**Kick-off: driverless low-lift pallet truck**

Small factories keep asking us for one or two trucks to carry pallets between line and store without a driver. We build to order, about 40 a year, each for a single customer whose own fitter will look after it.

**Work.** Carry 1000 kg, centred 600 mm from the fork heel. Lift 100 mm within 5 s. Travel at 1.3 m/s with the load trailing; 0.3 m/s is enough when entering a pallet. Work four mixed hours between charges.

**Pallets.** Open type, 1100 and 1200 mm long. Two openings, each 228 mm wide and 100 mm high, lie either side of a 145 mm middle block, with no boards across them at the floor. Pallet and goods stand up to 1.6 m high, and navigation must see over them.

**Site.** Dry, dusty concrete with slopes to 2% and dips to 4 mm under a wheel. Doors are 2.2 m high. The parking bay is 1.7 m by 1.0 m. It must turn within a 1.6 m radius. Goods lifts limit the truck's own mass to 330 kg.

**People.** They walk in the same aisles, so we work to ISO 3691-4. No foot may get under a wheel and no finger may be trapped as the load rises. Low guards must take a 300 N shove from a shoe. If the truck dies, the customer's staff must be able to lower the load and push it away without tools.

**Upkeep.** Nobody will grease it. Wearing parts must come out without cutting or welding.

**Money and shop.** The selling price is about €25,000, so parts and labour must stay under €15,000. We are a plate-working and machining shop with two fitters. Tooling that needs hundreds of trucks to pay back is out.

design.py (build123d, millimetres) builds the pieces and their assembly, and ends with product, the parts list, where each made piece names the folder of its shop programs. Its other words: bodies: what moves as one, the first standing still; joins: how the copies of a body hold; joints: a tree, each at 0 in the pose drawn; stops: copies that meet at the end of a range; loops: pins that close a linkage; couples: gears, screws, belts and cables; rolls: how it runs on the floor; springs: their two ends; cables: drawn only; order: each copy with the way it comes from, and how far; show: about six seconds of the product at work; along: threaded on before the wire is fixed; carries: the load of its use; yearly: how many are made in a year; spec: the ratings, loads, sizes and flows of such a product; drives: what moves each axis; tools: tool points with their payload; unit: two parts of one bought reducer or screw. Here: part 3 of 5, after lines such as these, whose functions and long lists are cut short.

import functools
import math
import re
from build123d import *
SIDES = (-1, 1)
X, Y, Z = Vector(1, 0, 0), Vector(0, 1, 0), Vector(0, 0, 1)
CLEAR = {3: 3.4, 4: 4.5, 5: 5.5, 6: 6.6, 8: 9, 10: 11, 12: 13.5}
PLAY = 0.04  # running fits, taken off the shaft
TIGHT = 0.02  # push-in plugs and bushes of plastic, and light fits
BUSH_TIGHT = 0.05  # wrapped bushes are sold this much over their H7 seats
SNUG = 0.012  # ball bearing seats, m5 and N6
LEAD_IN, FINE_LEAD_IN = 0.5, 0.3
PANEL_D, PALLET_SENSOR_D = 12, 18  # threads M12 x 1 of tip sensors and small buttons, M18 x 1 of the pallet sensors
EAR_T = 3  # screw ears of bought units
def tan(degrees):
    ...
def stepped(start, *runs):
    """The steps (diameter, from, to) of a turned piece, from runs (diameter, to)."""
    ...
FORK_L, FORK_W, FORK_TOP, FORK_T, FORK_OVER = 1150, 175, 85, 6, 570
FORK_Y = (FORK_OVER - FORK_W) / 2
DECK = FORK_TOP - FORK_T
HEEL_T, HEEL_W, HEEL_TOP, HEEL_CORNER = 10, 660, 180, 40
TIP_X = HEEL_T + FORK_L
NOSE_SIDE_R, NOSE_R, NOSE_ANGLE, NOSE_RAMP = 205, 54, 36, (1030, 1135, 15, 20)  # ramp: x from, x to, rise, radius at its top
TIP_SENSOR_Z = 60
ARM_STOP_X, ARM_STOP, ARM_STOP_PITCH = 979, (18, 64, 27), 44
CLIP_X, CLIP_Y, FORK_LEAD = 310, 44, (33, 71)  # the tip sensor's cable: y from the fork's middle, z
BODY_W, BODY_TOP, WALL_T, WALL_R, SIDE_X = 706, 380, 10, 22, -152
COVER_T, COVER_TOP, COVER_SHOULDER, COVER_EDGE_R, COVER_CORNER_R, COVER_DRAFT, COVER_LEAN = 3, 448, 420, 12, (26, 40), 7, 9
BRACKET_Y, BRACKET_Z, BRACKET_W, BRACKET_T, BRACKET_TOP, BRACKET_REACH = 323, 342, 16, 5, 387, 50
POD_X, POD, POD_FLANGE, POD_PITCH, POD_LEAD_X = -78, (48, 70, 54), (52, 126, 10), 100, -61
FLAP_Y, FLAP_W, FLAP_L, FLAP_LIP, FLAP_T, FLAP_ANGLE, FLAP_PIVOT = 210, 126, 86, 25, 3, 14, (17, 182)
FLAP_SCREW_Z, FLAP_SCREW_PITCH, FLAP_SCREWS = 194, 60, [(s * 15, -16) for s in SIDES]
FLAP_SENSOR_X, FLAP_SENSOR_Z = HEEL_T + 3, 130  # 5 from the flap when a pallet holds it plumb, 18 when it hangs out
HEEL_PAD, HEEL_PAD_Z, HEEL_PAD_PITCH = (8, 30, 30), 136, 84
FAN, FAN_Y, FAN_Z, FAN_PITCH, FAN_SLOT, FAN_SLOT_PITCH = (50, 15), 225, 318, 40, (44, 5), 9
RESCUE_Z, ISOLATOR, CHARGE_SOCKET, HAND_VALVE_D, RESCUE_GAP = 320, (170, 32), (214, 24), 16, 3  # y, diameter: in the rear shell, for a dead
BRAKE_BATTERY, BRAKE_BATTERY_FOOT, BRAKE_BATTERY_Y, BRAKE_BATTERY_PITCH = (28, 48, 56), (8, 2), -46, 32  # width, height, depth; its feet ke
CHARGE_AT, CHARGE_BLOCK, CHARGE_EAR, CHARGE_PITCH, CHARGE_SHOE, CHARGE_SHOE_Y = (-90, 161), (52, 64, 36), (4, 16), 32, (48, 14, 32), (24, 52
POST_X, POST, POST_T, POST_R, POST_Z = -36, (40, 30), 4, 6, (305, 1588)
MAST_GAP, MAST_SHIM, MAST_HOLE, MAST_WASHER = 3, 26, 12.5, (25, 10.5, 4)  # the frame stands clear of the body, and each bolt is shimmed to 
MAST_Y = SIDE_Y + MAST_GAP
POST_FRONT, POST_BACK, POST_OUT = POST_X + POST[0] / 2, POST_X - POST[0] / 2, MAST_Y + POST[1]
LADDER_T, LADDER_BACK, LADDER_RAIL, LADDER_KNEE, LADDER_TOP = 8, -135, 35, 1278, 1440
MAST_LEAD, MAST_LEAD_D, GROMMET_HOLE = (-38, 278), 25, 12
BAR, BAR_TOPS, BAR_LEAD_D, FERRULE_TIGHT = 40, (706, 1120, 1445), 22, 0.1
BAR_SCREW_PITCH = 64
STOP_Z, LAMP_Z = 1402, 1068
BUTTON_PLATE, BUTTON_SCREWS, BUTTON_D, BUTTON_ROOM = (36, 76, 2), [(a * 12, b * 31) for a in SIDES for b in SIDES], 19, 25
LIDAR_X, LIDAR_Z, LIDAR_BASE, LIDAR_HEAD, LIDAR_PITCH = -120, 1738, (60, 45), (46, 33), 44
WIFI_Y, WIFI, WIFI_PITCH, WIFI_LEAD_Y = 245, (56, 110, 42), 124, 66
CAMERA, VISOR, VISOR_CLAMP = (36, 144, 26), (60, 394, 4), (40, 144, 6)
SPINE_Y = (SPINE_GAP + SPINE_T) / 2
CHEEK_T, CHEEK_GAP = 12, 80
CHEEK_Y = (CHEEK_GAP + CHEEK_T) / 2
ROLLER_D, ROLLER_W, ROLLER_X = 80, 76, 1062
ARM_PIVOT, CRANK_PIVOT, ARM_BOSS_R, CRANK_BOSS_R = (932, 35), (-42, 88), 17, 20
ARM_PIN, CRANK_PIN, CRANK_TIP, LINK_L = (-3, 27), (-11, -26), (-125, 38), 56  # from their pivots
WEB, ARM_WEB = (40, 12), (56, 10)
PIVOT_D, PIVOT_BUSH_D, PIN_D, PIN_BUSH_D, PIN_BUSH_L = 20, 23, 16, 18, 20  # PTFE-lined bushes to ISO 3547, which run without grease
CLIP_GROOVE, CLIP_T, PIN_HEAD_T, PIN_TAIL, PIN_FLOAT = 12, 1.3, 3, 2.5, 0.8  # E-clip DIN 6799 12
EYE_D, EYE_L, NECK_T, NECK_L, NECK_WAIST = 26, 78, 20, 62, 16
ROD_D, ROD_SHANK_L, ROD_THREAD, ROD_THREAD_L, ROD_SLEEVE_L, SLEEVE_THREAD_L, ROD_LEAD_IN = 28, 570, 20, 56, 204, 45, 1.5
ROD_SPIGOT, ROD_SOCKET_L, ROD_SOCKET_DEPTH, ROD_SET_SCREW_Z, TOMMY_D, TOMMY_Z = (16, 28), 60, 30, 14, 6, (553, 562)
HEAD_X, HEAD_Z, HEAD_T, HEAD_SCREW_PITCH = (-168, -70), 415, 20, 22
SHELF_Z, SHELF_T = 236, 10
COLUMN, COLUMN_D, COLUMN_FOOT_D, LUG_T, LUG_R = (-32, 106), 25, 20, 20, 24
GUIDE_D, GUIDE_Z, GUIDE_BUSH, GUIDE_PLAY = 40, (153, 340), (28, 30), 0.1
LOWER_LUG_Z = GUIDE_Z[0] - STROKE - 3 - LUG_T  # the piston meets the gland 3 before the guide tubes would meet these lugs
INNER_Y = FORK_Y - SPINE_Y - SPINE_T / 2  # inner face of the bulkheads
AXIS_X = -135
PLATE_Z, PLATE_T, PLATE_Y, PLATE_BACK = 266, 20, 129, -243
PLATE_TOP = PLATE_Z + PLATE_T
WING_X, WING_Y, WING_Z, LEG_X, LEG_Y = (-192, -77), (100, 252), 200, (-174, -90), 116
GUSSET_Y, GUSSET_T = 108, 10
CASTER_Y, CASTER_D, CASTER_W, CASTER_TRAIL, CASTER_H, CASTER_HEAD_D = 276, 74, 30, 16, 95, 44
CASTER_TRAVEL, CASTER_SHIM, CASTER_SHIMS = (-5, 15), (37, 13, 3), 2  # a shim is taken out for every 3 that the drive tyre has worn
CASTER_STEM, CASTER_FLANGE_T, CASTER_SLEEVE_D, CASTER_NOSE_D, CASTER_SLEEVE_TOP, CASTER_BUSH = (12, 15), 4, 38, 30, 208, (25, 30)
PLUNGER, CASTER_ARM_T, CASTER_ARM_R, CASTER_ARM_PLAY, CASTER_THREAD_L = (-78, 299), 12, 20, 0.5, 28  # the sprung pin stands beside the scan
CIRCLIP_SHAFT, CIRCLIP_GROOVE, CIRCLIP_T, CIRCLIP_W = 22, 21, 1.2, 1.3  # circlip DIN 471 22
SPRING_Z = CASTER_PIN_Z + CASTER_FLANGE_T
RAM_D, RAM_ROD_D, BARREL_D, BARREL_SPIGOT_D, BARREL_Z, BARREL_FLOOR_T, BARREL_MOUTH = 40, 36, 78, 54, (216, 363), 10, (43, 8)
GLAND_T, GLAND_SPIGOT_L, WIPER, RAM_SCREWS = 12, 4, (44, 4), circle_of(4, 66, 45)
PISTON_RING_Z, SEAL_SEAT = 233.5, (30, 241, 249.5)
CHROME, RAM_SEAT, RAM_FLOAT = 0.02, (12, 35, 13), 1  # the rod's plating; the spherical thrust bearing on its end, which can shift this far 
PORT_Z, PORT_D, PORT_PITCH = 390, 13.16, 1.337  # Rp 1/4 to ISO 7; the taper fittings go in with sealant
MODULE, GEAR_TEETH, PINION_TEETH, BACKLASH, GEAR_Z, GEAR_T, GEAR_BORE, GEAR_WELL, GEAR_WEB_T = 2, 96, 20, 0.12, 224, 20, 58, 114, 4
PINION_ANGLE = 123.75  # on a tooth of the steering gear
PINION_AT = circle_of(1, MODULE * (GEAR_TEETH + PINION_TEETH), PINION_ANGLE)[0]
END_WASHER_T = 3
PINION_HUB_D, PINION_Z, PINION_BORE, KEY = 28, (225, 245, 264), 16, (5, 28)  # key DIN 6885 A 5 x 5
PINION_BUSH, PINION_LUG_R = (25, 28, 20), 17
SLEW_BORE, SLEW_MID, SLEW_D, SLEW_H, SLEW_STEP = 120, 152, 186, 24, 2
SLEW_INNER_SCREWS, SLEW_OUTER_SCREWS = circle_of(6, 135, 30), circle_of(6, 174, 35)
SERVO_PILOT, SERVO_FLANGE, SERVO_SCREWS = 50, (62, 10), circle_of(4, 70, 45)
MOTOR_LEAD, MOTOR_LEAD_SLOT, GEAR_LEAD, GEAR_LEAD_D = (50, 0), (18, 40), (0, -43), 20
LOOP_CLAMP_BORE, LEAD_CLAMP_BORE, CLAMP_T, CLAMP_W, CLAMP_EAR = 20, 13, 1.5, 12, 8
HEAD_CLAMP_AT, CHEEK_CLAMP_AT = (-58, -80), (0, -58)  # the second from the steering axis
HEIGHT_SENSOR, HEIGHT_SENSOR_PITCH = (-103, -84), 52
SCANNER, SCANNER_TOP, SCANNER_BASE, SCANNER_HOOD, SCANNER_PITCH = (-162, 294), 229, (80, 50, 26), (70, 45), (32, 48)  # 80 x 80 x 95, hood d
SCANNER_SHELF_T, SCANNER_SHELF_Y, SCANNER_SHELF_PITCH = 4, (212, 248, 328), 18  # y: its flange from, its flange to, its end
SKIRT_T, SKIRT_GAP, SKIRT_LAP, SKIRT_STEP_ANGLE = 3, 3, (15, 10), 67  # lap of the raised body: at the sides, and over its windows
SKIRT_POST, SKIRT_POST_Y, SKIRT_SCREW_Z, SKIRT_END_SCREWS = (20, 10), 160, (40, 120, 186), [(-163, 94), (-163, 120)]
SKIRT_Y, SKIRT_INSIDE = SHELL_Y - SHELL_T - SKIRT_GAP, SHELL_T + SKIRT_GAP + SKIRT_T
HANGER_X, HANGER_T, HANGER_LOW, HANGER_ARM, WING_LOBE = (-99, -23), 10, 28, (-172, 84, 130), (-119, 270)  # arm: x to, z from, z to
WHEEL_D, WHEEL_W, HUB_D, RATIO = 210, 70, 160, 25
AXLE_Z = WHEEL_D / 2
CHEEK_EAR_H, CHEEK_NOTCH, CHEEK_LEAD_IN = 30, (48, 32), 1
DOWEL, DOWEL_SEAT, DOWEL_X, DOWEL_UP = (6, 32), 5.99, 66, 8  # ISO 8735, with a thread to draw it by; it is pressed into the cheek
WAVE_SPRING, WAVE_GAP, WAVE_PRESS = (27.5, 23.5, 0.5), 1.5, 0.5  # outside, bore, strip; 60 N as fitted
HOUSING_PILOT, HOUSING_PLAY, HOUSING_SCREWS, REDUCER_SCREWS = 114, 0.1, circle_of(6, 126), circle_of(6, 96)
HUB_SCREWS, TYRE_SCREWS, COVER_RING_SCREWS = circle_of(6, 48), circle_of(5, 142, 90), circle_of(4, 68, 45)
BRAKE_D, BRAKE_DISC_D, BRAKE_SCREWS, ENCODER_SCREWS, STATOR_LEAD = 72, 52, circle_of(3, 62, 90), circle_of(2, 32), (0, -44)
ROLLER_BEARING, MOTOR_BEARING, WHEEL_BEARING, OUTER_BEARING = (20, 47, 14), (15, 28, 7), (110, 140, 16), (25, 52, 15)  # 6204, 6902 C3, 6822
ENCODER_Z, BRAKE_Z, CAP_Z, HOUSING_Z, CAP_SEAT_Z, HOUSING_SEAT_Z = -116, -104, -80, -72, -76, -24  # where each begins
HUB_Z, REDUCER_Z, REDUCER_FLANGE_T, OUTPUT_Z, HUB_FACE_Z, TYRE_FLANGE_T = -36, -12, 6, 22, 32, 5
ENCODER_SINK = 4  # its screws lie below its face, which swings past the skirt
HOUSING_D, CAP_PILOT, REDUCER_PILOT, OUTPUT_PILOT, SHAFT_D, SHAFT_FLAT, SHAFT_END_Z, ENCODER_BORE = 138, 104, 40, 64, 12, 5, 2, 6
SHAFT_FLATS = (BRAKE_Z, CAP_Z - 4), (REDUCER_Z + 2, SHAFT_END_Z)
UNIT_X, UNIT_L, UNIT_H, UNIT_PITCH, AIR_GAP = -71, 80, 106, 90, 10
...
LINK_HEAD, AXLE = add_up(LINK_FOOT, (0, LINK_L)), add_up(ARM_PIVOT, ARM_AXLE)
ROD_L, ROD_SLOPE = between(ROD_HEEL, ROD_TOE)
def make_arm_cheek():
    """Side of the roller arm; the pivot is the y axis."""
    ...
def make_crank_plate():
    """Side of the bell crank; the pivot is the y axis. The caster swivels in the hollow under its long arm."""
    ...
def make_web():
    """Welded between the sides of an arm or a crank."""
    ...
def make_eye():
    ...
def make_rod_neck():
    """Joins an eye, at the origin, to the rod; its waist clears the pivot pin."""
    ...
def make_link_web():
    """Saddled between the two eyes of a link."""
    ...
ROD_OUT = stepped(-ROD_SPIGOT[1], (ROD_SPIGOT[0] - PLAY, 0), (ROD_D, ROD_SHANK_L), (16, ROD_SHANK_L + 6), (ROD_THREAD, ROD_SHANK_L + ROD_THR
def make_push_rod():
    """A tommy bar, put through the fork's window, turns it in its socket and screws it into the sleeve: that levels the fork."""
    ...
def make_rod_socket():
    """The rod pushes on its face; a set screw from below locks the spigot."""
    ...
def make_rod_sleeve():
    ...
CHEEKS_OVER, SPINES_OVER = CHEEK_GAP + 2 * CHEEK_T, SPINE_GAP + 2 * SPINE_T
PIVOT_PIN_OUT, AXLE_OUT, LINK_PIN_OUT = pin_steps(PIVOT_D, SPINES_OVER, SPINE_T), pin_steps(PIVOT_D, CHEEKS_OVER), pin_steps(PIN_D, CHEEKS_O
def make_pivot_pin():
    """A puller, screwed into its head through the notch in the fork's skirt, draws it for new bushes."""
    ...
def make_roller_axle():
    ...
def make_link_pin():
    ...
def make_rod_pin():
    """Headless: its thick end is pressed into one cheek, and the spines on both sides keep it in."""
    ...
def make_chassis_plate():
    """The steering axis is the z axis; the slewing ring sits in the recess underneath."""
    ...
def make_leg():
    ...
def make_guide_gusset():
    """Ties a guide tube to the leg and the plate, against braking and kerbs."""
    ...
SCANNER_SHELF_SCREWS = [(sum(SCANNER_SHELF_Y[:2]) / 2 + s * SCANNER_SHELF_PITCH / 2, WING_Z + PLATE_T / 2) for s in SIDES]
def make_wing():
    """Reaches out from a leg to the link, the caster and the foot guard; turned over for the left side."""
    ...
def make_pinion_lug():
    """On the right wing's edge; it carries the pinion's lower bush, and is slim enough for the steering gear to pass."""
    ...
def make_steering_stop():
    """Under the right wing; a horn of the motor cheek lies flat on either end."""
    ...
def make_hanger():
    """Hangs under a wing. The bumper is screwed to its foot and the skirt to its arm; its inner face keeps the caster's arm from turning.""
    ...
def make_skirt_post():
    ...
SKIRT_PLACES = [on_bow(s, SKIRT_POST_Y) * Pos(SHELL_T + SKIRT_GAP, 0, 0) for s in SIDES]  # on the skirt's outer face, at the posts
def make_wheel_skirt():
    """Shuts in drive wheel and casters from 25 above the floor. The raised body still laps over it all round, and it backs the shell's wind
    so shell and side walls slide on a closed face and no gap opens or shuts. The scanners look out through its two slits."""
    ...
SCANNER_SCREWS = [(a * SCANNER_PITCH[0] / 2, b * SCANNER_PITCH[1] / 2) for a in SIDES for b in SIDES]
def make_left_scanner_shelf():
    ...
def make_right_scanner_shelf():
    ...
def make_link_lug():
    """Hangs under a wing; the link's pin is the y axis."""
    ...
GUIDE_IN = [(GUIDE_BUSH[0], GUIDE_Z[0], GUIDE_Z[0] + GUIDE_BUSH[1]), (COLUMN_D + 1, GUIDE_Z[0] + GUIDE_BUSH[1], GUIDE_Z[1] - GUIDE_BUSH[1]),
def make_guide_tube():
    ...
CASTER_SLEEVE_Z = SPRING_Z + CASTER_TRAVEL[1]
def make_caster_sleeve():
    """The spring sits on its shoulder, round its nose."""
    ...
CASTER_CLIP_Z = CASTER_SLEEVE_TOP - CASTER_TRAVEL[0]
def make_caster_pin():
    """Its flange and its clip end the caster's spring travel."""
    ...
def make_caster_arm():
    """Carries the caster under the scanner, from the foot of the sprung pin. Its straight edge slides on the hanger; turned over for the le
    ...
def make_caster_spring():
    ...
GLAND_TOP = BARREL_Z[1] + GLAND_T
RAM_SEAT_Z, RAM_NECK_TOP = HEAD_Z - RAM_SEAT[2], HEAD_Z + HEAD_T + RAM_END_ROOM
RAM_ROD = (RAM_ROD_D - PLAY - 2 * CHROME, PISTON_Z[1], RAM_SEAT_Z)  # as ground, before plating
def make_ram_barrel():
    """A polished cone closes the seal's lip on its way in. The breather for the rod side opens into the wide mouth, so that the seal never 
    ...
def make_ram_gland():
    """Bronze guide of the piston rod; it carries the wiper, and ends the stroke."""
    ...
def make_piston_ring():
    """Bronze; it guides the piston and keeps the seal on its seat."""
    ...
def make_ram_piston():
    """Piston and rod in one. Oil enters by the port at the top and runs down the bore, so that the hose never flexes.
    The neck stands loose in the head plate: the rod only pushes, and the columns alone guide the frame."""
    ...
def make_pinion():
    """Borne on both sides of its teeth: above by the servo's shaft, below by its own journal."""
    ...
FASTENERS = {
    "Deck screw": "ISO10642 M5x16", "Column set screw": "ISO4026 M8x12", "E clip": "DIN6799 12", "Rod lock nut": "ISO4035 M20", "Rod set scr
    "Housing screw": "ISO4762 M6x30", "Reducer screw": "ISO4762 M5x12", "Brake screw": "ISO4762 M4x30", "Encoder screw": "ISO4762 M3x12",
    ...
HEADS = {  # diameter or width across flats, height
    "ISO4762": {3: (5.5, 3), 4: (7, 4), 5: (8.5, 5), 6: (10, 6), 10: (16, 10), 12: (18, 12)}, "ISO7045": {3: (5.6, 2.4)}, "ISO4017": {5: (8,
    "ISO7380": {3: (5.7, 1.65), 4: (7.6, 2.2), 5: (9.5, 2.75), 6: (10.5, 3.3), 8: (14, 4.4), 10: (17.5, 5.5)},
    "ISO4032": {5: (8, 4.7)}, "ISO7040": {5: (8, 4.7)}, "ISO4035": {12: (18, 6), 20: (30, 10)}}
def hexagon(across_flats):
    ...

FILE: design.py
@functools.cache
def standard(designation):
    kind, d, length = re.match(r"(\w+) M?(\d+)x?(\d*)", designation).groups()
    d, length = int(d), int(length or 0)
    width, height = HEADS.get(kind, {}).get(d, (0, 0))
    with BuildPart() as part:
        if kind == "DIN6799":
            rounds([(0, 0, 0)], Z, 23, CLIP_T)
            holes([(0, 0, 0)], Z, d, CLIP_T)
            block(0, 12, -5.1, 5.1, 0, CLIP_T, mode=Mode.SUBTRACT)
        elif kind in ("ISO4032", "ISO4035", "ISO7040"):
            slab(hexagon(width), Z, 0, height)
            if kind == "ISO7040":
                rounds([(0, 0, height)], Z, 0.9 * width, 0.3 * d)
            holes([(0, 0, 0)], Z, d, 2 * height)
        else:
            rounds([(0, 0, 0)], -Z, d, length)
            if kind == "ISO4017":
                slab(hexagon(width), Z, 0, height)
            elif kind == "ISO10642":
                revolve(Plane.XZ * outline((0, 0), (1.12 * d, 0), (d / 2, -0.62 * d), (0, -0.62 * d)), Axis.Z)
            elif kind == "ISO4762":
                rounds([(0, 0, 0)], Z, width, height)
            elif kind != "ISO4026":
                revolve(Plane.XZ * outline((0, 0), (width / 2, 0), (width / 2, 0.3 * height), (0.22 * width, height), (0, height)), Axis.Z)
            if kind != "ISO4017":
                slab(hexagon(0.55 * d), Z, height - 0.45 * d, height, Mode.SUBTRACT)
    return part.part


def bearing_rings(bore, d, width, race=0):
    """Race: the depth of the groove, drawn where the balls alone hold a sliding ring."""
    wall, third = 0.16 * (d - bore), width / 3
    land = bore + 2 * wall
    groove = [(land, third), (land - 2 * race, 2 * third)] * bool(race)
    balls = [(land + 0.6, third + PLAY), (land - 2 * race + PLAY, 2 * third - PLAY)] * bool(race)
    seals = stepped(0, (d - 2 * wall, 0.3), *balls, (land + 0.6, width - 0.3), (d - 2 * wall, width))
    return turned(stepped(0, *groove, (land, width)), [(bore, 0, width)], 0.3), turned([(d, 0, width)], seals, 0.3)


# ---------------------------------------------------------------- bought units

def make_load_roller():
    half, (_, seat, deep) = ROLLER_W / 2, ROLLER_BEARING
    with BuildPart() as roller:
        revolve(half_section([(ROLLER_D, -half, half)], lead_in=2), Axis.Z)
        holes([(0, 0, -half)], Z, seat - 6, ROLLER_W)
        for s in SIDES:
            holes([(0, 0, s * half)], -s * Z, seat - SNUG, deep)
    return roller.part


def make_tyre():
    """Polyurethane on a steel rim, with a five-bolt flange."""
    half, face = WHEEL_W / 2, HUB_FACE_Z
    with BuildPart() as tyre:
        revolve(Plane.XZ * outline((HUB_D / 2, -half), (AXLE_Z, -half, 6), (AXLE_Z, half, 6), (88, half), (88, face + TYRE_FLANGE_T), (62, face + TYRE_FLANGE_T), (62, face), (HUB_D / 2, face)), Axis.Z)
        holes(on_z(TYRE_SCREWS, face), Z, CLEAR[8], TYRE_FLANGE_T)
    return tyre.part


def flatted_bore(start, end):
    slab(Face(Wire.make_circle(SHAFT_D / 2)) - oblong(SHAFT_FLAT + TIGHT, 8, -8, 8), Z, start, end, Mode.SUBTRACT)


def make_brake():
    with BuildPart() as brake:
        revolve(half_section([(BRAKE_D, BRAKE_Z, CAP_Z)], stepped(BRAKE_Z, (24, BRAKE_Z + 6), (BRAKE_DISC_D + 0.6, BRAKE_Z + 16), (24, CAP_Z)), 0), Axis.Z)
        holes(on_z(BRAKE_SCREWS, BRAKE_Z), Z, CLEAR[4], CAP_Z - BRAKE_Z)
        holes(on_z(ENCODER_SCREWS, BRAKE_Z), Z, 3, 5.5)
    return brake.part


def make_brake_disc():
    with BuildPart() as disc:
        revolve(half_section(stepped(BRAKE_Z + 2, (22, BRAKE_Z + 6.3), (BRAKE_DISC_D, BRAKE_Z + 15.7), (22, SHAFT_FLATS[0][1])), lead_in=0), Axis.Z)
        flatted_bore(*SHAFT_FLATS[0])
    return disc.part

def make_wave_spring():
    """Three waves; it lies in the cap, and pushes the rotor's two sliding outer rings toward the housing's shoulder."""
    d, bore, t = WAVE_SPRING
    crest = WAVE_GAP + WAVE_PRESS - t
    with BuildPart() as wave:
        slab(bent_section(both_halves((-d / 2, 0), (-8, 0, 6), (-2, crest, 6), across=0), t), X, 0, d / 2)
        slab(outline((0, 0), (d, -d * tan(60)), (d, d * tan(60))), Z, 0, 2 * crest, Mode.INTERSECT)
    with BuildPart() as spring:
        with PolarLocations(0, 3):
            add(wave.part)
        rounds([(0, 0, 0)], Z, d - PLAY, 2 * crest, Mode.INTERSECT)
        holes([(0, 0, 0)], Z, bore, 2 * crest)
    return spring.part


def make_encoder():
    with BuildPart() as encoder:
        revolve(half_section([(40, ENCODER_Z, BRAKE_Z)], [(20, ENCODER_Z + 1.5, BRAKE_Z)], 0), Axis.Z)
        holes(on_z(ENCODER_SCREWS, ENCODER_Z), Z, CLEAR[3], BRAKE_Z - ENCODER_Z)
        holes(on_z(ENCODER_SCREWS, ENCODER_Z), Z, 6, ENCODER_SINK)
    return encoder.part


def make_reducer():
    with BuildPart() as reducer:
        revolve(half_section(stepped(REDUCER_Z, (108, REDUCER_Z + REDUCER_FLANGE_T), (84, OUTPUT_Z - 4)),
                             stepped(REDUCER_Z, (REDUCER_PILOT, -8.6), (21, 6), (70.1, 14.2), (OUTPUT_PILOT + 0.1, OUTPUT_Z - 4)), 0), Axis.Z)
        holes(on_z(REDUCER_SCREWS, REDUCER_Z), Z, CLEAR[5], REDUCER_FLANGE_T)
    return reducer.part


def make_reducer_sun():
    with BuildPart() as sun:
        rounds([(0, 0, -8)], Z, 20, 14)
        flatted_bore(*SHAFT_FLATS[1])
    return sun.part


def make_reducer_output():
    with BuildPart() as flange:
        revolve(half_section(stepped(6.2, (70, 14), (OUTPUT_PILOT - PLAY, OUTPUT_Z)), lead_in=0), Axis.Z)
        holes(on_z(HUB_SCREWS, OUTPUT_Z), -Z, 6, 12)
    return flange.part


SLEW_SEAT = SLEW_H - SLEW_STEP - 7


def make_ram_seat():
    bore, d, height = RAM_SEAT
    return turned(stepped(0, (d - 3, 4), (d, height)), stepped(0, (bore, height - 4), (bore + 3.5, height)), FINE_LEAD_IN)


def make_dowel():
    return turned([(DOWEL[0] + SNUG, 0, DOWEL[1])], [(4, 0, 6)])


def make_slew_inner():
    mid, top = SLEW_MID / 2, SLEW_H - SLEW_STEP
    with BuildPart() as inner:
        revolve(Plane.XZ * outline((SLEW_BORE / 2, 0), (mid, 0), (mid, 8), (mid + 4, 12), (mid, 16), (mid, top), (SLEW_BORE / 2, top)), Axis.Z)
        holes(on_z(SLEW_INNER_SCREWS, 0), Z, CLEAR[6], top)
        holes(on_z(SLEW_INNER_SCREWS, SLEW_SEAT), Z, 11, top)
    return inner.part


def make_slew_outer():
    mid = SLEW_MID / 2 + 0.05
    with BuildPart() as outer:
        revolve(Plane.XZ * outline((SLEW_D / 2, SLEW_STEP), (mid, SLEW_STEP), (mid, 8), (mid + 4, 12), (mid, 16), (mid, SLEW_H), (SLEW_D / 2, SLEW_H)), Axis.Z)
        holes(on_z(SLEW_OUTER_SCREWS, SLEW_H), -Z, 6, 16)
    return outer.part


SERVO_PLUG = (40, 6, 88)
SERVO_SHOULDER, SERVO_END = PINION_Z[2] - PLATE_TOP, PINION_Z[0] + 2 - PLATE_TOP
KEY_Z = PINION_Z[0] + 7


def make_servo():
    """Planetary stage, motor and encoder in line; the mounting face is z = 0."""
    with BuildPart() as servo:
        slab(centred((0, 0), (SERVO_FLANGE[0], SERVO_FLANGE[0]), 5), Z, 0, SERVO_FLANGE[1])
        holes([(0, 0, 0)], Z, SERVO_PILOT, SERVO_FLANGE[1])
        revolve(half_section([(SERVO_PILOT - PLAY, -3, 0), (60, 0, 60), (54, 60, 64), (58, 64, 114), (50, 114, 132)], [(20.06, -3, 10), (30.2, 10, 24)], 0), Axis.Z)
        block(20, SERVO_PLUG[0], SERVO_PLUG[1] - 9, SERVO_PLUG[1] + 9, SERVO_PLUG[2] - 9, SERVO_PLUG[2] + 9, 2)
        holes(on_z(SERVO_SCREWS, 0), Z, CLEAR[5], SERVO_FLANGE[1])
    return servo.part


def key_shape(mode):
    slab(centred((0, KEY_Z - PLATE_TOP + KEY[1] / 2), (KEY[0] - TIGHT * (mode == Mode.ADD), KEY[1]), KEY[0] / 2 - TIGHT), X, PINION_BORE / 2 - 3, PINION_BORE / 2 + 2, mode)


def make_servo_shaft():
    with BuildPart() as shaft:
        revolve(half_section([(PINION_BORE - TIGHT, SERVO_END, SERVO_SHOULDER), (20, SERVO_SHOULDER, 10.1), (30, 10.1, 23.9)], lead_in=0), Axis.Z)
        key_shape(Mode.SUBTRACT)
        holes([(0, 0, SERVO_END)], Z, 6, 14)
    return shaft.part


def make_key():
    with BuildPart() as key:
        key_shape(Mode.ADD)
    return key.part


def make_caster_head():
    with BuildPart() as head:
        revolve(half_section(stepped(75.5, (24, 78.9), (16, 89), (CASTER_HEAD_D, CASTER_H), (CASTER_STEM[0], CASTER_H + CASTER_STEM[1])), lead_in=0), Axis.Z)
    return head.part


CASTER_AXLE = (-CASTER_TRAIL, CASTER_D / 2)


def make_caster_fork():
    gap = CASTER_W / 2 + 0.5
    with BuildPart() as fork:
        rounds([(0, 0, 79)], Z, CASTER_HEAD_D, 9.9)
        for s in SIDES:
            slab(lever((*CASTER_AXLE, 11), (0, 76, 10)), Y, *sorted((s * gap, s * (gap + 4))))
        rounds(on_y([CASTER_AXLE], -gap), Y, 12, 2 * gap)
        holes([(0, 0, 79)], Z, 16.06, 10)
    return fork.part


def make_caster_wheel():
    half = CASTER_W / 2
    with BuildPart() as wheel:
        revolve(Plane.XZ * outline((6.03, -half), (CASTER_D / 2, -half, 4), (CASTER_D / 2, half, 4), (6.03, half)), Axis.Z)
    return wheel.part


def make_circlip():
    """Its free bore is smaller than the groove, so that it grips."""
    with BuildPart() as clip:
        rounds([(0, 0, 0)], Z, CIRCLIP_GROOVE + 5.6, CIRCLIP_T)
        rounds([(CIRCLIP_GROOVE / 2 + 1.9, s * 3.2, 0) for s in SIDES], Z, 4.4, CIRCLIP_T)
        holes([(CIRCLIP_GROOVE / 2 + 1.9, s * 3.2, 0) for s in SIDES], Z, 2, CIRCLIP_T)
        holes([(0, 0, 0)], Z, CIRCLIP_GROOVE - 0.2, CIRCLIP_T)
        block(0, CIRCLIP_GROOVE, -1.2, 1.2, 0, CIRCLIP_T, mode=Mode.SUBTRACT)
    return clip.part


def make_ram_seal():
    """U-cup, its lips toward the oil."""
    r0, r1, h, lip = SEAL_SEAT[0] / 2, RAM_D / 2, 8, 0.4
    with BuildPart() as seal:
        revolve(Plane.XZ * outline((r0 - lip, -h), (r0 + 1.5, -h), (r0 + 2.5, -h / 2), (r1 - 1.5, -h), (r1 + lip, -h), (r1 - 0.1, 0), (r0, 0)), Axis.Z)
    return seal.part


def make_pack():
    """Motor, manifold with pump and valves, and tank, along y."""
    r, filler = PACK_D / 2, Z.rotate(Axis.Y, -40)
    with BuildPart() as pack:
        slab(centred((0, 0), (PACK_D, PACK_D), 3), Y, -21, 21)
        rounds([(0, -21, 0)], -Y, PACK_D - 2, 116)
        rounds([(0, 21, 0)], Y, PACK_D - 4, 92)
        rounds([Y * 86 + filler * (r - 6)], filler, 22, 16)  # filler cap, clear of the head plate
        rounds([(14, 0, r)], Z, 30, 34)  # lowering solenoid
        block(-22, 22, -112, -66, r - 10, r + 28, 4)  # start relay
        holes([(s * PACK_PITCH / 2, 0, -r) for s in SIDES], Z, 10, 16)
        holes([(PACK_PORT[0] - PACK_X, 0, r)], -Z, PORT_D, 13)
    return pack.part


def make_hose_nipple():
    with BuildPart() as nipple:
        rounds([(0, 0, -10)], Z, PORT_D, 11)
        slab(hexagon(19), Z, 1, 9)
        rounds([(0, 0, 9)], Z, 14, 11)
        holes([(0, 0, -10)], Z, 6, 30)
    return nipple.part


ELBOW_Z, ELBOW_REACH = PORT_Z - PACK_PORT[2], 28


def make_hose_elbow():
    with BuildPart() as elbow:
        rounds([(0, 0, -10)], Z, PORT_D, 11)
        slab(hexagon(19), Z, 1, 9)
        block(-8, 8, -8, 8, 9, ELBOW_Z + 8, 2)
        rounds([(0, 0, ELBOW_Z)], Y, 14, ELBOW_REACH)
        holes([(0, 0, -10)], Z, 6, ELBOW_Z + 12)
        holes([(0, 0, ELBOW_Z - 1)], Y, 5, ELBOW_REACH)
    return elbow.part


PLUG_H = 8
PLUGS = {name: [(UNIT_X + 10 * k - 35, y + row * width / 4) for row in SIDES for k in range(8)] for name, (y, width) in UNITS.items()}


def controller(name, fins=False):
    """A controller in a book-shaped case, with an ear at each end and a keyed, latching plug on top for each lead. Its fins are open above and below."""
    half = UNITS[name][1] / 2
    with BuildPart() as unit:
        block(-UNIT_L / 2, UNIT_L / 2, -half, half, 0, UNIT_H, 2)
        slab(centred((0, 0), (UNIT_PITCH + 10, 14), 3), Z, 0, EAR_T)
        for k in range(7 if fins else 0):
            block(11 * k - 36, 11 * k - 30, -half, 5 - half, 0, UNIT_H, mode=Mode.SUBTRACT)
        for x, y in PLUGS[name]:
            slab(centred((x - UNIT_X, y - UNITS[name][0]), (8, half - 2), 1), Z, UNIT_H, UNIT_H + PLUG_H)
        holes([(s * UNIT_PITCH / 2, 0, 0) for s in SIDES], Z, CLEAR[4], EAR_T)
    return unit.part


def make_fan():
    size, depth = FAN
    with BuildPart() as fan:
        slab(centred((0, 0), (size, size), 4), Z, 0, depth)
        holes([(0, 0, 0)], Z, size - 3, depth)
        rounds([(0, 0, 0)], Z, size / 2, depth - 1)
        for strut in ((size - 2, 3), (3, size - 2)):
            slab(centred((0, 0), strut), Z, 0, 2)
        holes(on_z(FAN_SCREWS, 0), Z, CLEAR[4], depth)
    return fan.part


def make_converter():
    with BuildPart() as converter:
        block(-24, 24, -44, 44, 0, 30, 2)
        block(24, 30, -30, 30, 8, 24)
        holes([(0, s * CONVERTER_PITCH / 2, 0) for s in SIDES], Z, 4, 8)
    return converter.part


def make_sounder():
    with BuildPart() as sounder:
        slab(outline((-19, 0), (19, 0), (19, 38, 19), (-19, 38, 19)), Y, -10, 10)
        block(19, SOUNDER_FOOT + 6, -7, 7, 0, EAR_T)
        holes([(SOUNDER_FOOT, 0, 0)], Z, CLEAR[4], EAR_T)
        holes([(0, -10, 19)], Y, 28, 3)
    return sounder.part


BATTERY_PLUG_Y, CHARGE_PLUG, BATTERY_PANEL_X = 166, (-131, 326, 320), -229


def make_battery():
    panel_z, knob_x = RESCUE_Z - SHELF_Z - SHELF_T, bow_at(ISOLATOR[0]) - 5
    with BuildPart() as battery:
        block(*BATTERY_X, *BATTERY_Y, 0, BATTERY_H, 8)
        block(BATTERY_X[0] - 18, BATTERY_X[0], 153, 203, 0, BATTERY_FOOT_T)
        block(-110, -80, BATTERY_Y[1], BATTERY_Y[1] + 18, 0, BATTERY_FOOT_T)
        holes(on_z(BATTERY_SCREWS, 0), Z, CLEAR[6], BATTERY_FOOT_T)
        block(-86, -23, BATTERY_PLUG_Y, 196, BATTERY_H, BATTERY_H + 16, 3)  # plug for power and CAN
        x, y, z = CHARGE_PLUG
        block(x - 12, x + 12, BATTERY_Y[1], y + 7, z - SHELF_Z - SHELF_T, z - SHELF_Z + 20, 2)  # plug for charging
        slab(oblong(BATTERY_Y[0] + 3, CHARGE_SOCKET[0] + 16, panel_z - 22, panel_z + 22, 4), X, BATTERY_PANEL_X, BATTERY_X[0] + 8)  # switch panel
        rounds([(BATTERY_PANEL_X, CHARGE_SOCKET[0], panel_z)], -X, CHARGE_SOCKET[1], 18)  # socket for a hand charger
        holes([(BATTERY_PANEL_X - 18, CHARGE_SOCKET[0] + s * 5, panel_z) for s in SIDES], X, 5, 12)
        # the isolator's knob stands out of the shell, and takes a padlock
        rounds([(BATTERY_PANEL_X, ISOLATOR[0], panel_z)], -X, ISOLATOR[1], BATTERY_PANEL_X - knob_x)
        slab(centred((ISOLATOR[0], panel_z), (8, ISOLATOR[1] - 4), 3), X, knob_x - 14, knob_x)
        holes([(knob_x - 7, ISOLATOR[0] - 4, panel_z)], Y, 6, 8)
    return battery.part


def make_brake_battery():
    """Feeds the brake's release when the truck is dead. It stands on two feet, which are z = 0."""
    (width, height, deep), (d, foot) = BRAKE_BATTERY, BRAKE_BATTERY_FOOT
    feet = [(0, s * BRAKE_BATTERY_PITCH / 2, 0) for s in SIDES]
    with BuildPart() as battery:
        slab(centred((0, 0), (width, height), 3), Z, foot, foot + deep)
        rounds(feet, Z, d, foot)
        holes(feet, Z, 4, 8)
    return battery.part


def eared_box(size, pitch):
    """A case on z = 0 with two screw ears."""
    slab(centred((0, 0), size[:2], 4), Z, 0, size[2])
    slab(centred((0, 0), (16, pitch + 12), 3), Z, 0, EAR_T)
    holes([(0, s * pitch / 2, 0) for s in SIDES], Z, CLEAR[4], EAR_T)


def make_height_sensor():
    with BuildPart() as sensor:
        eared_box((26, 38, 36), HEIGHT_SENSOR_PITCH)
        holes([(0, s * 8, 36) for s in SIDES], -Z, 10, 1)
    return sensor.part


def make_router():
    with BuildPart() as router:
        eared_box(WIFI, WIFI_PITCH)
        rounds([(14, -WIFI[1] / 2, 20)], -Y, 16, 30)  # plug
        slab(centred((0, 0), (36, 80), 4), Z, WIFI[2], WIFI[2] + 5)  # raised lid
    return router.part


RADIO_H, WHIP_X, WHIP_L = 36, -10, 151


def make_radio():
    with BuildPart() as radio:
        eared_box((36, 52, RADIO_H), BAR_SCREW_PITCH)
        rounds([(WHIP_X, 0, RADIO_H)], Z, 9, 78)
        rounds([(WHIP_X, 0, RADIO_H)], Z, 3, WHIP_L)
    return radio.part


def make_camera():
    with BuildPart() as camera:
        slab(centred((0, 0), CAMERA[:2], 4), Z, 0, CAMERA[2])
        holes([(0, y, 0) for y in BAR_SCREWS], Z, CLEAR[4], CAMERA[2])
        holes([(CAMERA[0] / 2, y, CAMERA[2] / 2) for y in (-52, 0, 52)], -X, 13, 2)
    return camera.part


def make_pod():
    """Depth camera that looks the way the truck travels."""
    with BuildPart() as pod:
        slab(centred((0, 0), POD_FLANGE[:2], 14), Z, 0, POD_FLANGE[2])
        slab(centred((0, 0), POD[:2], 5), Z, POD_FLANGE[2], POD_FLANGE[2] + POD[2])
        holes([(-POD[0] / 2, s * 17, 40) for s in SIDES], X, 18, 2)
        holes([(0, s * POD_PITCH / 2, 0) for s in SIDES], Z, 4, 9)
    return pod.part


LIDAR_PLUG_Z = 22


def make_lidar():
    with BuildPart() as lidar:
        slab(centred((0, 0), (LIDAR_BASE[0], LIDAR_BASE[0]), 5), Z, 0, LIDAR_BASE[1])
        holes(on_z([add_up(p, (-LIDAR_X, 0)) for p in LIDAR_SCREWS], 0), Z, 4, 8)
    return lidar.part


def make_lidar_hood():
    with BuildPart() as hood:
        revolve(Plane.XZ * outline((0, 0), (LIDAR_HEAD[0] / 2, 0), (LIDAR_HEAD[0] / 2, LIDAR_HEAD[1], 3), (0, LIDAR_HEAD[1])), Axis.Z)
    return hood.part


def make_scanner():
    """Hangs from its base, which is z = 0 and is rounded toward the way it looks; the beam leaves by the cone."""
    (size, high, r), (d, deep) = SCANNER_BASE, SCANNER_HOOD
    with BuildPart() as scanner:
        slab(outline(*both_halves((-size / 2, -size / 2, r), (size / 2, -size / 2, 4))), Z, -high, 0)
        revolve(Plane.XZ * outline((0, -high), (d / 2 - 6, -high), (d / 2, 10 - high - deep), (d / 2, -high - deep, 3), (0, -high - deep)), Axis.Z)
        holes(on_z(SCANNER_SCREWS, 0), -Z, 4, 8)
    return scanner.part


def shoe_tang(at, mode):
    """The head by which a shoe is moulded into the insulator."""
    x, y, z = at
    slab(outline(*[(x + a, z + b) for a, b in both_halves((10, 0), (14, 8), across=0)]), Y, y - 4, y + 4, mode)


def make_charge_block():
    """Insulator on the right side, which is y = 0."""
    (w, reach, h), (t, ear) = CHARGE_BLOCK, CHARGE_EAR
    with BuildPart() as insulator:
        slab(outline((0, -h / 2), (reach, -h / 2), (reach, h / 2, 20), (t, h / 2), (t, h / 2 + ear), (0, h / 2 + ear)), X, -w / 2, w / 2)
        holes([(0, 0, 0)], Y, MAST_LEAD_D + 4, 2)
        for y in CHARGE_SHOE_Y:
            shoe_tang((0, y, -h / 2), Mode.SUBTRACT)
        holes([(x - CHARGE_AT[0], 0, z - CHARGE_AT[1]) for x, z in CHARGE_SCREWS], Y, CLEAR[5], t)
    return insulator.part


def make_charge_shoe():
    """Hangs under the insulator, and slides onto a rail of the dock."""
    length, width, height = CHARGE_SHOE
    with BuildPart() as shoe:
        slab(outline(*both_halves((length / 2, 0), (length / 2, -height, 10), across=0)), Y, -width / 2, width / 2)
        shoe_tang((0, 0, 0), Mode.ADD)
    return shoe.part


def panel_device(barrel, behind, *head):
    """A button, lamp or socket: threaded barrel below z = 0, and the steps (diameter, height) of its head above."""
    steps, z = [(barrel, -behind, 0)], 0
    for d, height in head:
        steps.append((d, z, z := z + height))
    return turned(steps, lead_in=1.5 if barrel > PANEL_D else 0.6)


def make_flap_hinge():
    """Fixed leaf with its pin on the y axis; the block ends the flap's outward swing."""
    x, up = -FLAP_PIVOT[0], FLAP_SCREW_Z - FLAP_PIVOT[1]
    with BuildPart() as leaf:
        block(x, x + EAR_T, -42, 42, 0, up + 8)
        block(x, -6, -42, 42, 0, 3)
        block(x, -3, -6, 6, 3, 9)
        for s in SIDES:
            block(x, 0, *sorted((s * 24.2, s * 42)), 0, 3)
            rounds([(0, s * 24.2, 0)], s * Y, 8, 17.8)
        rounds([(0, -30, 0)], Y, 4, 60)
        holes([(x, s * FLAP_SCREW_PITCH / 2, up) for s in SIDES], X, CLEAR[6], EAR_T)
    return leaf.part


def make_flap_leaf():
    """Moving leaf, drawn hanging plumb; its finger meets the block at the flap's angle."""
    finger = [Vector(*p).rotate(Axis.Z, -FLAP_ANGLE) for p in ((-3, 0), (0, 0), (0, 9), (-3, 9))]
    with BuildPart() as leaf:
        rounds([(0, -24, 0)], Y, 8, 48)
        block(-2, 1, -24, 24, -24, 0)
        slab(outline(*[(p.X, p.Y) for p in finger]), Y, -6, 6)
        holes([(0, -24, 0)], Y, 4.06, 48)
        holes(on_x(FLAP_SCREWS, -2), X, 3, 3)
    return leaf.part


def make_cable_clip():
    with BuildPart() as clip:
        block(-7, 7, FORK_LEAD[0] - CLIP_Y - 6, 7, -15, 0, 2)
        holes([(-7, FORK_LEAD[0] - CLIP_Y, FORK_LEAD[1] - DECK)], X, 4.6, 14)
        holes([(0, 0, 0)], -Z, 5, 13)
    return clip.part


def make_mast_shim():
    """A pack of slotted leaves, drawn as one; it slides over its bolt toward +x."""
    with BuildPart() as shim:
        slab(centred((0, 0), (MAST_SHIM, MAST_SHIM), 5), Z, 0, MAST_GAP)
        slab(oblong(-CLEAR[10] / 2, MAST_SHIM, -CLEAR[10] / 2, CLEAR[10] / 2, CLEAR[10] / 2), Z, 0, MAST_GAP, Mode.SUBTRACT)
    return shim.part


def make_grommet():
    """Rubber, for a wall whose face is z = 0."""
    return turned(stepped(-POST_T - 1.6, (GROMMET_HOLE + 1.2, -POST_T - 0.1), (GROMMET_HOLE, 0), (GROMMET_HOLE + 3, 1.5)), [(6, -POST_T - 1.6, 1.5)])


def cable_bush(d, length, tight=TIGHT):
    """Pushed into a hole of this diameter; its collar lies on z = 0."""
    return turned([(d + tight, -length, 0), (d + 2, 0, 1.5)], [(d - 3, -length, 1.5)])


def make_slot_bush():
    slot, deep = lambda more: centred((0, 0), add_up(MOTOR_LEAD_SLOT, (more, more)), (MOTOR_LEAD_SLOT[0] + more) / 2), PLATE_T - SLEW_STEP
    with BuildPart() as bush:
        slab(slot(TIGHT), Z, -deep, 0)
        slab(slot(3), Z, 0, 1.5)
        slab(slot(-3), Z, -deep, 1.5, Mode.SUBTRACT)
    return bush.part


def p_clip(bore):
    """Rubber-lined, round the y axis; its ear lies below, toward -x."""
    r, (screw, _) = clamp_r(bore), clamp_screw((0, 0), bore)
    with BuildPart() as clamp:
        rounds([(0, -CLAMP_W / 2, 0)], Y, 2 * r, CLAMP_W)
        block(screw - 5, 0, -CLAMP_W / 2, CLAMP_W / 2, -r, CLAMP_T - r)
        holes([(0, -CLAMP_W / 2, 0)], Y, bore - 0.2, CLAMP_W)
        holes([(screw, 0, -r)], Z, CLEAR[5], CLAMP_T)
    return clamp.part


def pillar(d, length, stud):
    """Hexagon spacer with a stud below z = 0 and a thread in its top."""
    with BuildPart() as spacer:
        slab(hexagon(d + 3 if d > 3 else 5.5), Z, 0, length)
        rounds([(0, 0, 0)], -Z, d, stud)
        holes([(0, 0, length)], -Z, d, min(8, length - 2))
    return spacer.part


# ---------------------------------------------------------------- places

def facing(point, way=Z, x_dir=None):
    """A place whose z axis points along way."""
    return Plane(tuple(point), x_dir=x_dir or (Y if abs(way.X) > 0.9 else X), z_dir=way).location


def copies(piece, points, way=Z, within=Location(), x_dir=None):
    return [within * facing(p, way, x_dir) * piece for p in points]


def fastener(name):
    return standard(FASTENERS[name])


def per_fork(place, *offsets):
    """Points at (x, z), beside the middle of each fork: left fork first."""
    return [(place[0], s * FORK_Y + dy, place[1]) for s in SIDES for dy in offsets or (0,)]


def turn(s):
    """Turns a piece of the right side round for the left."""
    return Rot(0, 0, 90 - 90 * s)


STEER = Pos(AXIS_X, 0, 0)
HUB = facing((AXIS_X, 0, AXLE_Z), Y)
SERVO = STEER * Pos(*PINION_AT, PLATE_TOP)
PINION_TURN = Rot(0, 0, PINION_ANGLE + 180 + 180 / PINION_TEETH)
RODS = [Location((ROD_HEEL[0], s * FORK_Y, ROD_HEEL[1]), (0, -ROD_SLOPE, 0)) for s in SIDES]
ROD_START, ROD_SLEEVE_X = NECK_L + ROD_SOCKET_L, ROD_L - NECK_L - ROD_SLEEVE_L
CRANK_WEB, CRANK_WEB_SLOPE = add_up(CRANK_PIVOT, (CRANK_TIP[0] / 2, CRANK_TIP[1] / 2)), 180 - between((0, 0), CRANK_TIP)[1]
EYES = [ROD_HEEL, ROD_TOE, LINK_FOOT, LINK_HEAD]
HINGES = [Pos(FLAP_PIVOT[0], s * FLAP_Y, FLAP_PIVOT[1]) for s in SIDES]
FLAP_TILT = Rot(0, -FLAP_ANGLE, 0)
BOARD_PLATE = facing((-WALL_T, 0, BOARD_Z), -X, -Y)
BOARD_FACE = BOARD_PLATE_T + BOARD_POST + BOARD_T
BUTTONS = [facing((POST_X, s * POST_OUT, z), s * Y) for z in (STOP_Z, LAMP_Z) for s in SIDES]
FOOT_Y = MAST_Y + LADDER_T
SHELF_TOP = SHELF_Z + SHELF_T
CASTERS, PLUNGERS = [[(x, s * y) for s in SIDES] for x, y in ((AXIS_X, CASTER_Y), PLUNGER)]
HEAD_TOP, NOTCH_FLOOR = HEAD_Z + HEAD_T, GEAR_Z - CHEEK_NOTCH[1]
HEAD_CLAMP = Vector(*HEAD_CLAMP_AT, HEAD_TOP + CLAMP_T - clamp_r(LOOP_CLAMP_BORE))
CHEEK_CLAMP = Vector(AXIS_X + CHEEK_CLAMP_AT[0], CHEEK_CLAMP_AT[1], NOTCH_FLOOR + clamp_r(LEAD_CLAMP_BORE))
LOOP_TOP, LOOP_LOW = HEAD_Z - clamp_r(LOOP_CLAMP_BORE), PLATE_TOP + clamp_r(LOOP_CLAMP_BORE)
SCANNERS = [Pos(SCANNER[0], s * SCANNER[1], SCANNER_TOP) for s in SIDES]
CHARGER = Pos(CHARGE_AT[0], FOOT_Y, CHARGE_AT[1])
POST_BUSHES = [(s, z - BAR / 2) for z in BAR_TOPS for s in SIDES if (s, z) != (1, BAR_TOPS[0])]  # side, z; no cable passes low on the right
PILLARS = COVER_SHOULDER - COVER_T - BRACKET_TOP, COVER_TOP - COVER_T - HEAD_Z - HEAD_T
SENSOR_L = 32
TIP_NUT_X = TIP_X - NOSE_R + math.sqrt((NOSE_R - FORK_T) ** 2 - 9 ** 2)  # its flats bear on the hollow of the nose
LOW_BAR, MIDDLE_BAR, TOP_BAR = [Pos(POST_X, 0, z) for z in BAR_TOPS]

if __name__ == "__main__":
    bulkhead, outer_spine = make_bulkhead(), make_outer_spine()
    lower_lug, upper_lug, wing, neck, post, web = make_lower_lug(), make_upper_lug(), make_wing(), make_rod_neck(), make_post(), make_web()
    scanner, skirt_post, caster_arm = make_scanner(), make_skirt_post(), make_caster_arm()
    bumper_bracket, bumper_block, button_plate, flap, charge_shoe = make_bumper_bracket(), make_bumper_block(), make_button_plate(), make_flap(), make_charge_shoe()
    push_rod, rod_socket, rod_sleeve, hinge, leaf = make_push_rod(), make_rod_socket(), make_rod_sleeve(), make_flap_hinge(), make_flap_leaf()
    roller_inner, roller_outer = bearing_rings(*ROLLER_BEARING)
    motor_inner, motor_outer = bearing_rings(*MOTOR_BEARING, race=0.8)
    wheel_inner, wheel_outer = bearing_rings(*WHEEL_BEARING, race=1.5)
    axle_inner, axle_outer = bearing_rings(*OUTER_BEARING, race=1.5)
    pin_bush = ring(PIN_BUSH_D + BUSH_TIGHT, PIN_D, 0, PIN_BUSH_L)
    circlip, post_bush = make_circlip(), cable_bush(BAR_LEAD_D, POST_T + 2, FERRULE_TIGHT)
    stop_button, lamp = panel_device(BUTTON_D, 18, (34, 10), (24, 16), (40, 18)), panel_device(BUTTON_D, 18, (30, 6), (24, 10))
    button_nut, small_nut = ring(24, BUTTON_D, -5, 0), ring(17, PANEL_D, -4, 0)
    roller_bearings = per_fork(AXLE, -ROLLER_W / 2, ROLLER_W / 2 - ROLLER_BEARING[2])
    motor_bearings = [(0, 0, CAP_SEAT_Z), (0, 0, HOUSING_SEAT_Z)]
    lug_side = lambda s, z: Location((COLUMN[0], s * COLUMN[1], z + LUG_T * (s < 0)), (90 - 90 * s, 0, 0))
    assembly = Compound(children=[
        make_body_wall(),  # Body wall-1
        make_heel_plate(),  # Heel plate-1
        *copies(make_heel_pad(), [(HEEL_T, s * FLAP_Y + k * HEEL_PAD_PITCH / 2, HEEL_PAD_Z) for s in SIDES for k in SIDES]),  # Heel pad
        *copies(make_fork_deck(), per_fork((0, 0))),  # Fork deck
        *copies(make_fork_skirt(), per_fork((0, 0))),  # Fork skirt
        *[Pos(0, s * (FORK_Y - SPINE_Y), 0) * bulkhead for s in SIDES],  # Bulkhead
        *[Pos(0, s * (FORK_Y + SPINE_Y), 0) * outer_spine for s in SIDES],  # Outer spine
        Pos(0, 0, HEAD_Z) * make_head_plate(),  # Head plate-1
        *copies(fastener("Head screw"), on_z(HEAD_SCREWS, HEAD_TOP)),  # Head screw

        *[lug_side(s, LOWER_LUG_Z) * lower_lug for s in SIDES],  # Lower lug
        *[lug_side(s, GUIDE_Z[1]) * upper_lug for s in SIDES],  # Upper lug
        Pos(0, 0, SHELF_Z) * make_left_shelf(),  # Left shelf-1
        Pos(0, 0, SHELF_Z) * make_right_shelf(),  # Right shelf-1
        *copies(make_arm_stop(), per_fork((ARM_STOP_X, DECK))),  # Arm stop
        *copies(make_cable_clip(), per_fork((CLIP_X, DECK), CLIP_Y)),  # Cable clip
        *copies(fastener("Deck screw"), per_fork((ARM_STOP_X, FORK_TOP), -ARM_STOP_PITCH / 2, ARM_STOP_PITCH / 2) + per_fork((CLIP_X, FORK_TOP), CLIP_Y)),  # Deck screw
        *copies(panel_device(PANEL_D, SENSOR_L), per_fork((TIP_X, TIP_SENSOR_Z)), X),  # Tip sensor
        *copies(panel_device(PALLET_SENSOR_D, SENSOR_L), [(FLAP_SENSOR_X, s * FLAP_Y, FLAP_SENSOR_Z) for s in SIDES], X),  # Pallet sensor
        *copies(ring(26, PALLET_SENSOR_D, -4, 0), [(-WALL_T, s * FLAP_Y, FLAP_SENSOR_Z) for s in SIDES], X),  # Pallet sensor nut
        *copies(fastener("Sensor nut"), per_fork((TIP_NUT_X, TIP_SENSOR_Z)), -X, x_dir=Z),  # Sensor nut
        *copies(make_column(), [(COLUMN[0], s * COLUMN[1], 0) for s in SIDES]),  # Column
        *[facing((COLUMN[0], s * (COLUMN[1] - (COLUMN_D - GUIDE_PLAY) / 2 - 12), GUIDE_Z[1] + LUG_T / 2), -s * Y) * fastener("Column set screw") for s in SIDES],  # Column set screw

        *copies(make_arm_cheek(), per_fork(ARM_PIVOT, -CHEEK_Y, CHEEK_Y)),  # Arm cheek
        *copies(make_crank_plate(), per_fork(CRANK_PIVOT, -CHEEK_Y, CHEEK_Y)),  # Crank plate
        *copies(web, per_fork(add_up(ARM_PIVOT, ARM_WEB))),  # Web
        *[Location(p, (0, CRANK_WEB_SLOPE, 0)) * web for p in per_fork(CRANK_WEB)],  # Web
        *copies(ring(PIVOT_BUSH_D + BUSH_TIGHT, PIVOT_D, -CHEEK_T / 2, CHEEK_T / 2), per_fork(ARM_PIVOT, -CHEEK_Y, CHEEK_Y) + per_fork(CRANK_PIVOT, -CHEEK_Y, CHEEK_Y), Y),  # Pivot bush
        *copies(make_load_roller(), per_fork(AXLE), Y),  # Load roller
        *copies(roller_inner, roller_bearings, Y),  # Roller bearing inner
        *copies(roller_outer, roller_bearings, Y),  # Roller bearing outer
        *copies(ring(28, PIVOT_D + 0.1, 0, (CHEEK_GAP - ROLLER_W) / 2), per_fork(AXLE, -CHEEK_GAP / 2, ROLLER_W / 2), Y),  # Roller shim
        *copies(make_roller_axle(), per_fork(AXLE, CHEEKS_OVER / 2), -Y),  # Roller axle
        *copies(make_eye(), [p for eye in EYES for p in per_fork(eye)], Y),  # Eye
        *copies(pin_bush, [p for eye in EYES for p in per_fork(eye, -EYE_L / 2, EYE_L / 2 - PIN_BUSH_L)], Y),  # Pin bush
        *[rod * neck for rod in RODS],  # Rod neck
        *[rod * Location((ROD_L, 0, 0), (0, 0, 180)) * neck for rod in RODS],  # Rod neck
        *[rod * facing((ROD_START, 0, 0), X) * rod_socket for rod in RODS],  # Rod socket
        *[rod * facing((ROD_START, 0, 0), X) * push_rod for rod in RODS],  # Push rod
        *[rod * facing((ROD_START - ROD_SET_SCREW_Z, 0, -ROD_OUT[0][0] / 2 - 6), -Z) * fastener("Rod set screw") for rod in RODS],  # Rod set screw
        *[rod * facing((ROD_SLEEVE_X, 0, 0), -X) * fastener("Rod lock nut") for rod in RODS],  # Rod lock nut
        *[rod * facing((ROD_SLEEVE_X, 0, 0), X) * rod_sleeve for rod in RODS],  # Rod sleeve
        *copies(make_link_web(), per_fork(LINK_FOOT)),  # Link web
        *copies(make_rod_pin(), per_fork(ROD_TOE) + per_fork(ROD_HEEL), Y),  # Rod pin
        *copies(pivot_pin := make_pivot_pin(), per_fork(ARM_PIVOT, SPINES_OVER / 2), -Y),  # Pivot pin
        *[facing((CRANK_PIVOT[0], s * INNER_Y, CRANK_PIVOT[1]), s * Y) * pivot_pin for s in SIDES],  # Pivot pin
        *[facing((x, s * (FORK_Y + CHEEKS_OVER / 2), z), -s * Y) * pin for pin in [make_link_pin()] for x, z in (LINK_FOOT, LINK_HEAD) for s in SIDES],  # Link pin
        *copies(fastener("E clip"), per_fork(AXLE, CHEEKS_OVER / 2 - AXLE_OUT[-2][1]) + per_fork(ARM_PIVOT, SPINES_OVER / 2 - PIVOT_PIN_OUT[-2][1]), -Y, x_dir=Z),  # E clip
        *[facing((CRANK_PIVOT[0], s * (INNER_Y + PIVOT_PIN_OUT[-2][1]), CRANK_PIVOT[1]), s * Y, Z) * fastener("E clip") for s in SIDES],  # E clip
        *[facing((x, s * (FORK_Y + CHEEKS_OVER / 2 - LINK_PIN_OUT[-2][1]), z), -s * Y) * fastener("E clip") for x, z in (LINK_FOOT, LINK_HEAD) for s in SIDES],  # E clip

        STEER * Pos(0, 0, PLATE_Z) * make_chassis_plate(),  # Chassis plate-1
        *copies(make_leg(), [(0, s * LEG_Y, 0) for s in SIDES]),  # Leg
        *copies(make_guide_gusset(), [(0, s * GUSSET_Y, 0) for s in SIDES]),  # Guide gusset
        *[Location((0, 0, WING_Z + PLATE_T / 2), (90 - 90 * s, 0, 0)) * wing for s in SIDES],  # Wing
        Pos(0, 0, WING_Z) * make_pinion_lug(),  # Pinion lug-1
        STEER * Pos(*PINION_AT, WING_Z) * ring(PINION_BUSH[1] + BUSH_TIGHT, PINION_BUSH[0], 0, PINION_BUSH[2]),  # Pinion bush-1
        STEER * Pos(0, 0, WING_Z) * make_steering_stop(),  # Steering stop-1
        *copies(make_hanger(), [(0, s * (HANGER_Y - HANGER_T / 2), 0) for s in SIDES]),  # Hanger
        *[place * Pos(SKIRT_T + SKIRT_POST[0] / 2, 0, 0) * skirt_post for place in SKIRT_PLACES],  # Skirt post
        make_wheel_skirt(),  # Wheel skirt-1
        *[screw for place in SKIRT_PLACES for screw in copies(fastener("Skirt screw"), [(0, 0, z) for z in SKIRT_SCREW_Z], -X, place)],  # Skirt screw
        *[facing(p, s * Y) * fastener("Skirt screw") for s in SIDES for p in on_y(SKIRT_END_SCREWS, s * SKIRT_Y)],  # Skirt screw
        make_left_scanner_shelf(),  # Left scanner shelf-1
        make_right_scanner_shelf(),  # Right scanner shelf-1
        *[place * scanner for place in SCANNERS],  # Obstacle scanner
        *[screw for place in SCANNERS for screw in copies(fastener("Scanner screw"), on_z(SCANNER_SCREWS, SCANNER_SHELF_T), Z, place)],  # Scanner screw
        *copies(fastener("Scanner shelf screw"), [(WING_X[0] - SCANNER_SHELF_T, s * y, z) for s in SIDES for y, z in SCANNER_SHELF_SCREWS], -X),  # Scanner shelf screw
        *copies(make_link_lug(), per_fork(LINK_HEAD, -CHEEK_Y, CHEEK_Y)),  # Link lug
        *copies(make_guide_tube(), [(COLUMN[0], s * COLUMN[1], 0) for s in SIDES]),  # Guide tube
        *copies(ring(GUIDE_BUSH[0] + BUSH_TIGHT, COLUMN_D, 0, GUIDE_BUSH[1]), [(COLUMN[0], s * COLUMN[1], z) for z in (GUIDE_IN[0][1], GUIDE_IN[2][1]) for s in SIDES]),  # Guide bush
        *copies(make_caster_sleeve(), on_z(PLUNGERS, 0)),  # Caster sleeve
        *copies(ring(CASTER_BUSH[0] + BUSH_TIGHT, CIRCLIP_SHAFT, 0, CASTER_BUSH[1]), on_z(PLUNGERS, CASTER_SLEEVE_Z) + on_z(PLUNGERS, CASTER_SLEEVE_TOP - CASTER_BUSH[1])),  # Caster bush
        *copies(make_caster_pin(), on_z(PLUNGERS, 0)),  # Caster pin
        *copies(make_caster_spring(), on_z(PLUNGERS, SPRING_Z)),  # Caster spring
        *copies(ring(*CASTER_SHIM[:2], 0, CASTER_SHIM[2]), [(x, y, CASTER_H + CASTER_ARM_T + k * CASTER_SHIM[2]) for x, y in PLUNGERS for k in range(CASTER_SHIMS)]),  # Caster shim
        *copies(circlip, [*on_z(PLUNGERS, CASTER_CLIP_Z), (AXIS_X, 0, PISTON_RING_Z - CIRCLIP_T)], x_dir=-X),  # Circlip
        *[Location((0, 0, CASTER_H + CASTER_ARM_T / 2), (90 - 90 * s, 0, 0)) * caster_arm for s in SIDES],  # Caster arm
        *copies(fastener("Caster screw"), on_z(PLUNGERS, CASTER_H), -Z),  # Caster screw
        *copies(make_caster_head(), on_z(CASTERS, 0)),  # Caster head
        *copies(make_caster_fork(), on_z(CASTERS, 0)),  # Caster fork
        *copies(make_caster_wheel(), [(x + CASTER_AXLE[0], y, CASTER_AXLE[1]) for x, y in CASTERS], Y),  # Caster wheel
        STEER * make_ram_barrel(),  # Ram barrel-1
        STEER * Pos(0, 0, SEAL_SEAT[2]) * make_ram_seal(),  # Ram seal-1
        STEER * make_piston_ring(),  # Piston ring-1
        STEER * make_ram_gland(),  # Ram gland-1
        STEER * ring(WIPER[0] + BUSH_TIGHT, RAM_ROD[0], GLAND_TOP - WIPER[1], GLAND_TOP),  # Ram wiper-1
        STEER * make_ram_piston(),  # Ram piston-1
        *copies(fastener("Gland screw"), on_z(RAM_SCREWS, GLAND_TOP), Z, STEER),  # Gland screw
        *copies(fastener("Barrel screw"), on_z(RAM_SCREWS, PLATE_Z + SLEW_STEP), -Z, STEER),  # Barrel screw
        STEER * Pos(0, 0, RAM_SEAT_Z) * make_ram_seat(),  # Ram seat-1
        STEER * Pos(0, 0, RAM_NECK_TOP) * ring(24, CLEAR[6], 0, END_WASHER_T),  # Piston washer-1
        *copies(fastener("Piston screw"), [(0, 0, RAM_NECK_TOP + END_WASHER_T)], Z, STEER),  # Piston screw
        STEER * facing((-RAM_ROD_D / 2, 0, PORT_Z), -X) * make_hose_nipple(),  # Hose nipple-1
        facing((*HEIGHT_SENSOR, HEAD_Z), -Z) * make_height_sensor(),  # Height sensor-1
        *copies(fastener("Height sensor screw"), on_z(HEIGHT_SENSOR_SCREWS, HEAD_Z - EAR_T), -Z),  # Height sensor screw
        STEER * Pos(*MOTOR_LEAD, PLATE_TOP) * make_slot_bush(),  # Slot bush-1
        *[place * clip for clip in [p_clip(LOOP_CLAMP_BORE)] for place in (Location(HEAD_CLAMP, (180, 0, 0)), LOOP * Location((0, 0, LOOP_TOP), (180, 0, 0)), LOOP * Pos(0, 0, LOOP_LOW))],  # Loop clamp
        Pos(CHEEK_CLAMP) * p_clip(LEAD_CLAMP_BORE),  # Lead clamp-1
        *copies(fastener("Clamp screw"), [(*HEAD_CLAMP_SCREW, HEAD_TOP + CLAMP_T), (*LOOP_CLAMP_SCREW, PLATE_TOP + CLAMP_T)]),  # Clamp screw
        *copies(fastener("Clamp screw"), [(*CHEEK_CLAMP_SCREW, NOTCH_FLOOR + CLAMP_T)], Z, STEER),  # Clamp screw
        *copies(fastener("Clamp screw"), [(*LOOP_CLAMP_SCREW, HEAD_Z - CLAMP_T)], -Z),  # Clamp screw

        SERVO * make_servo(),  # Steering servo-1
        SERVO * PINION_TURN * make_servo_shaft(),  # Steering servo shaft-1
        SERVO * PINION_TURN * make_key(),  # Pinion key-1
        STEER * Pos(*PINION_AT, 0) * PINION_TURN * make_pinion(),  # Pinion-1
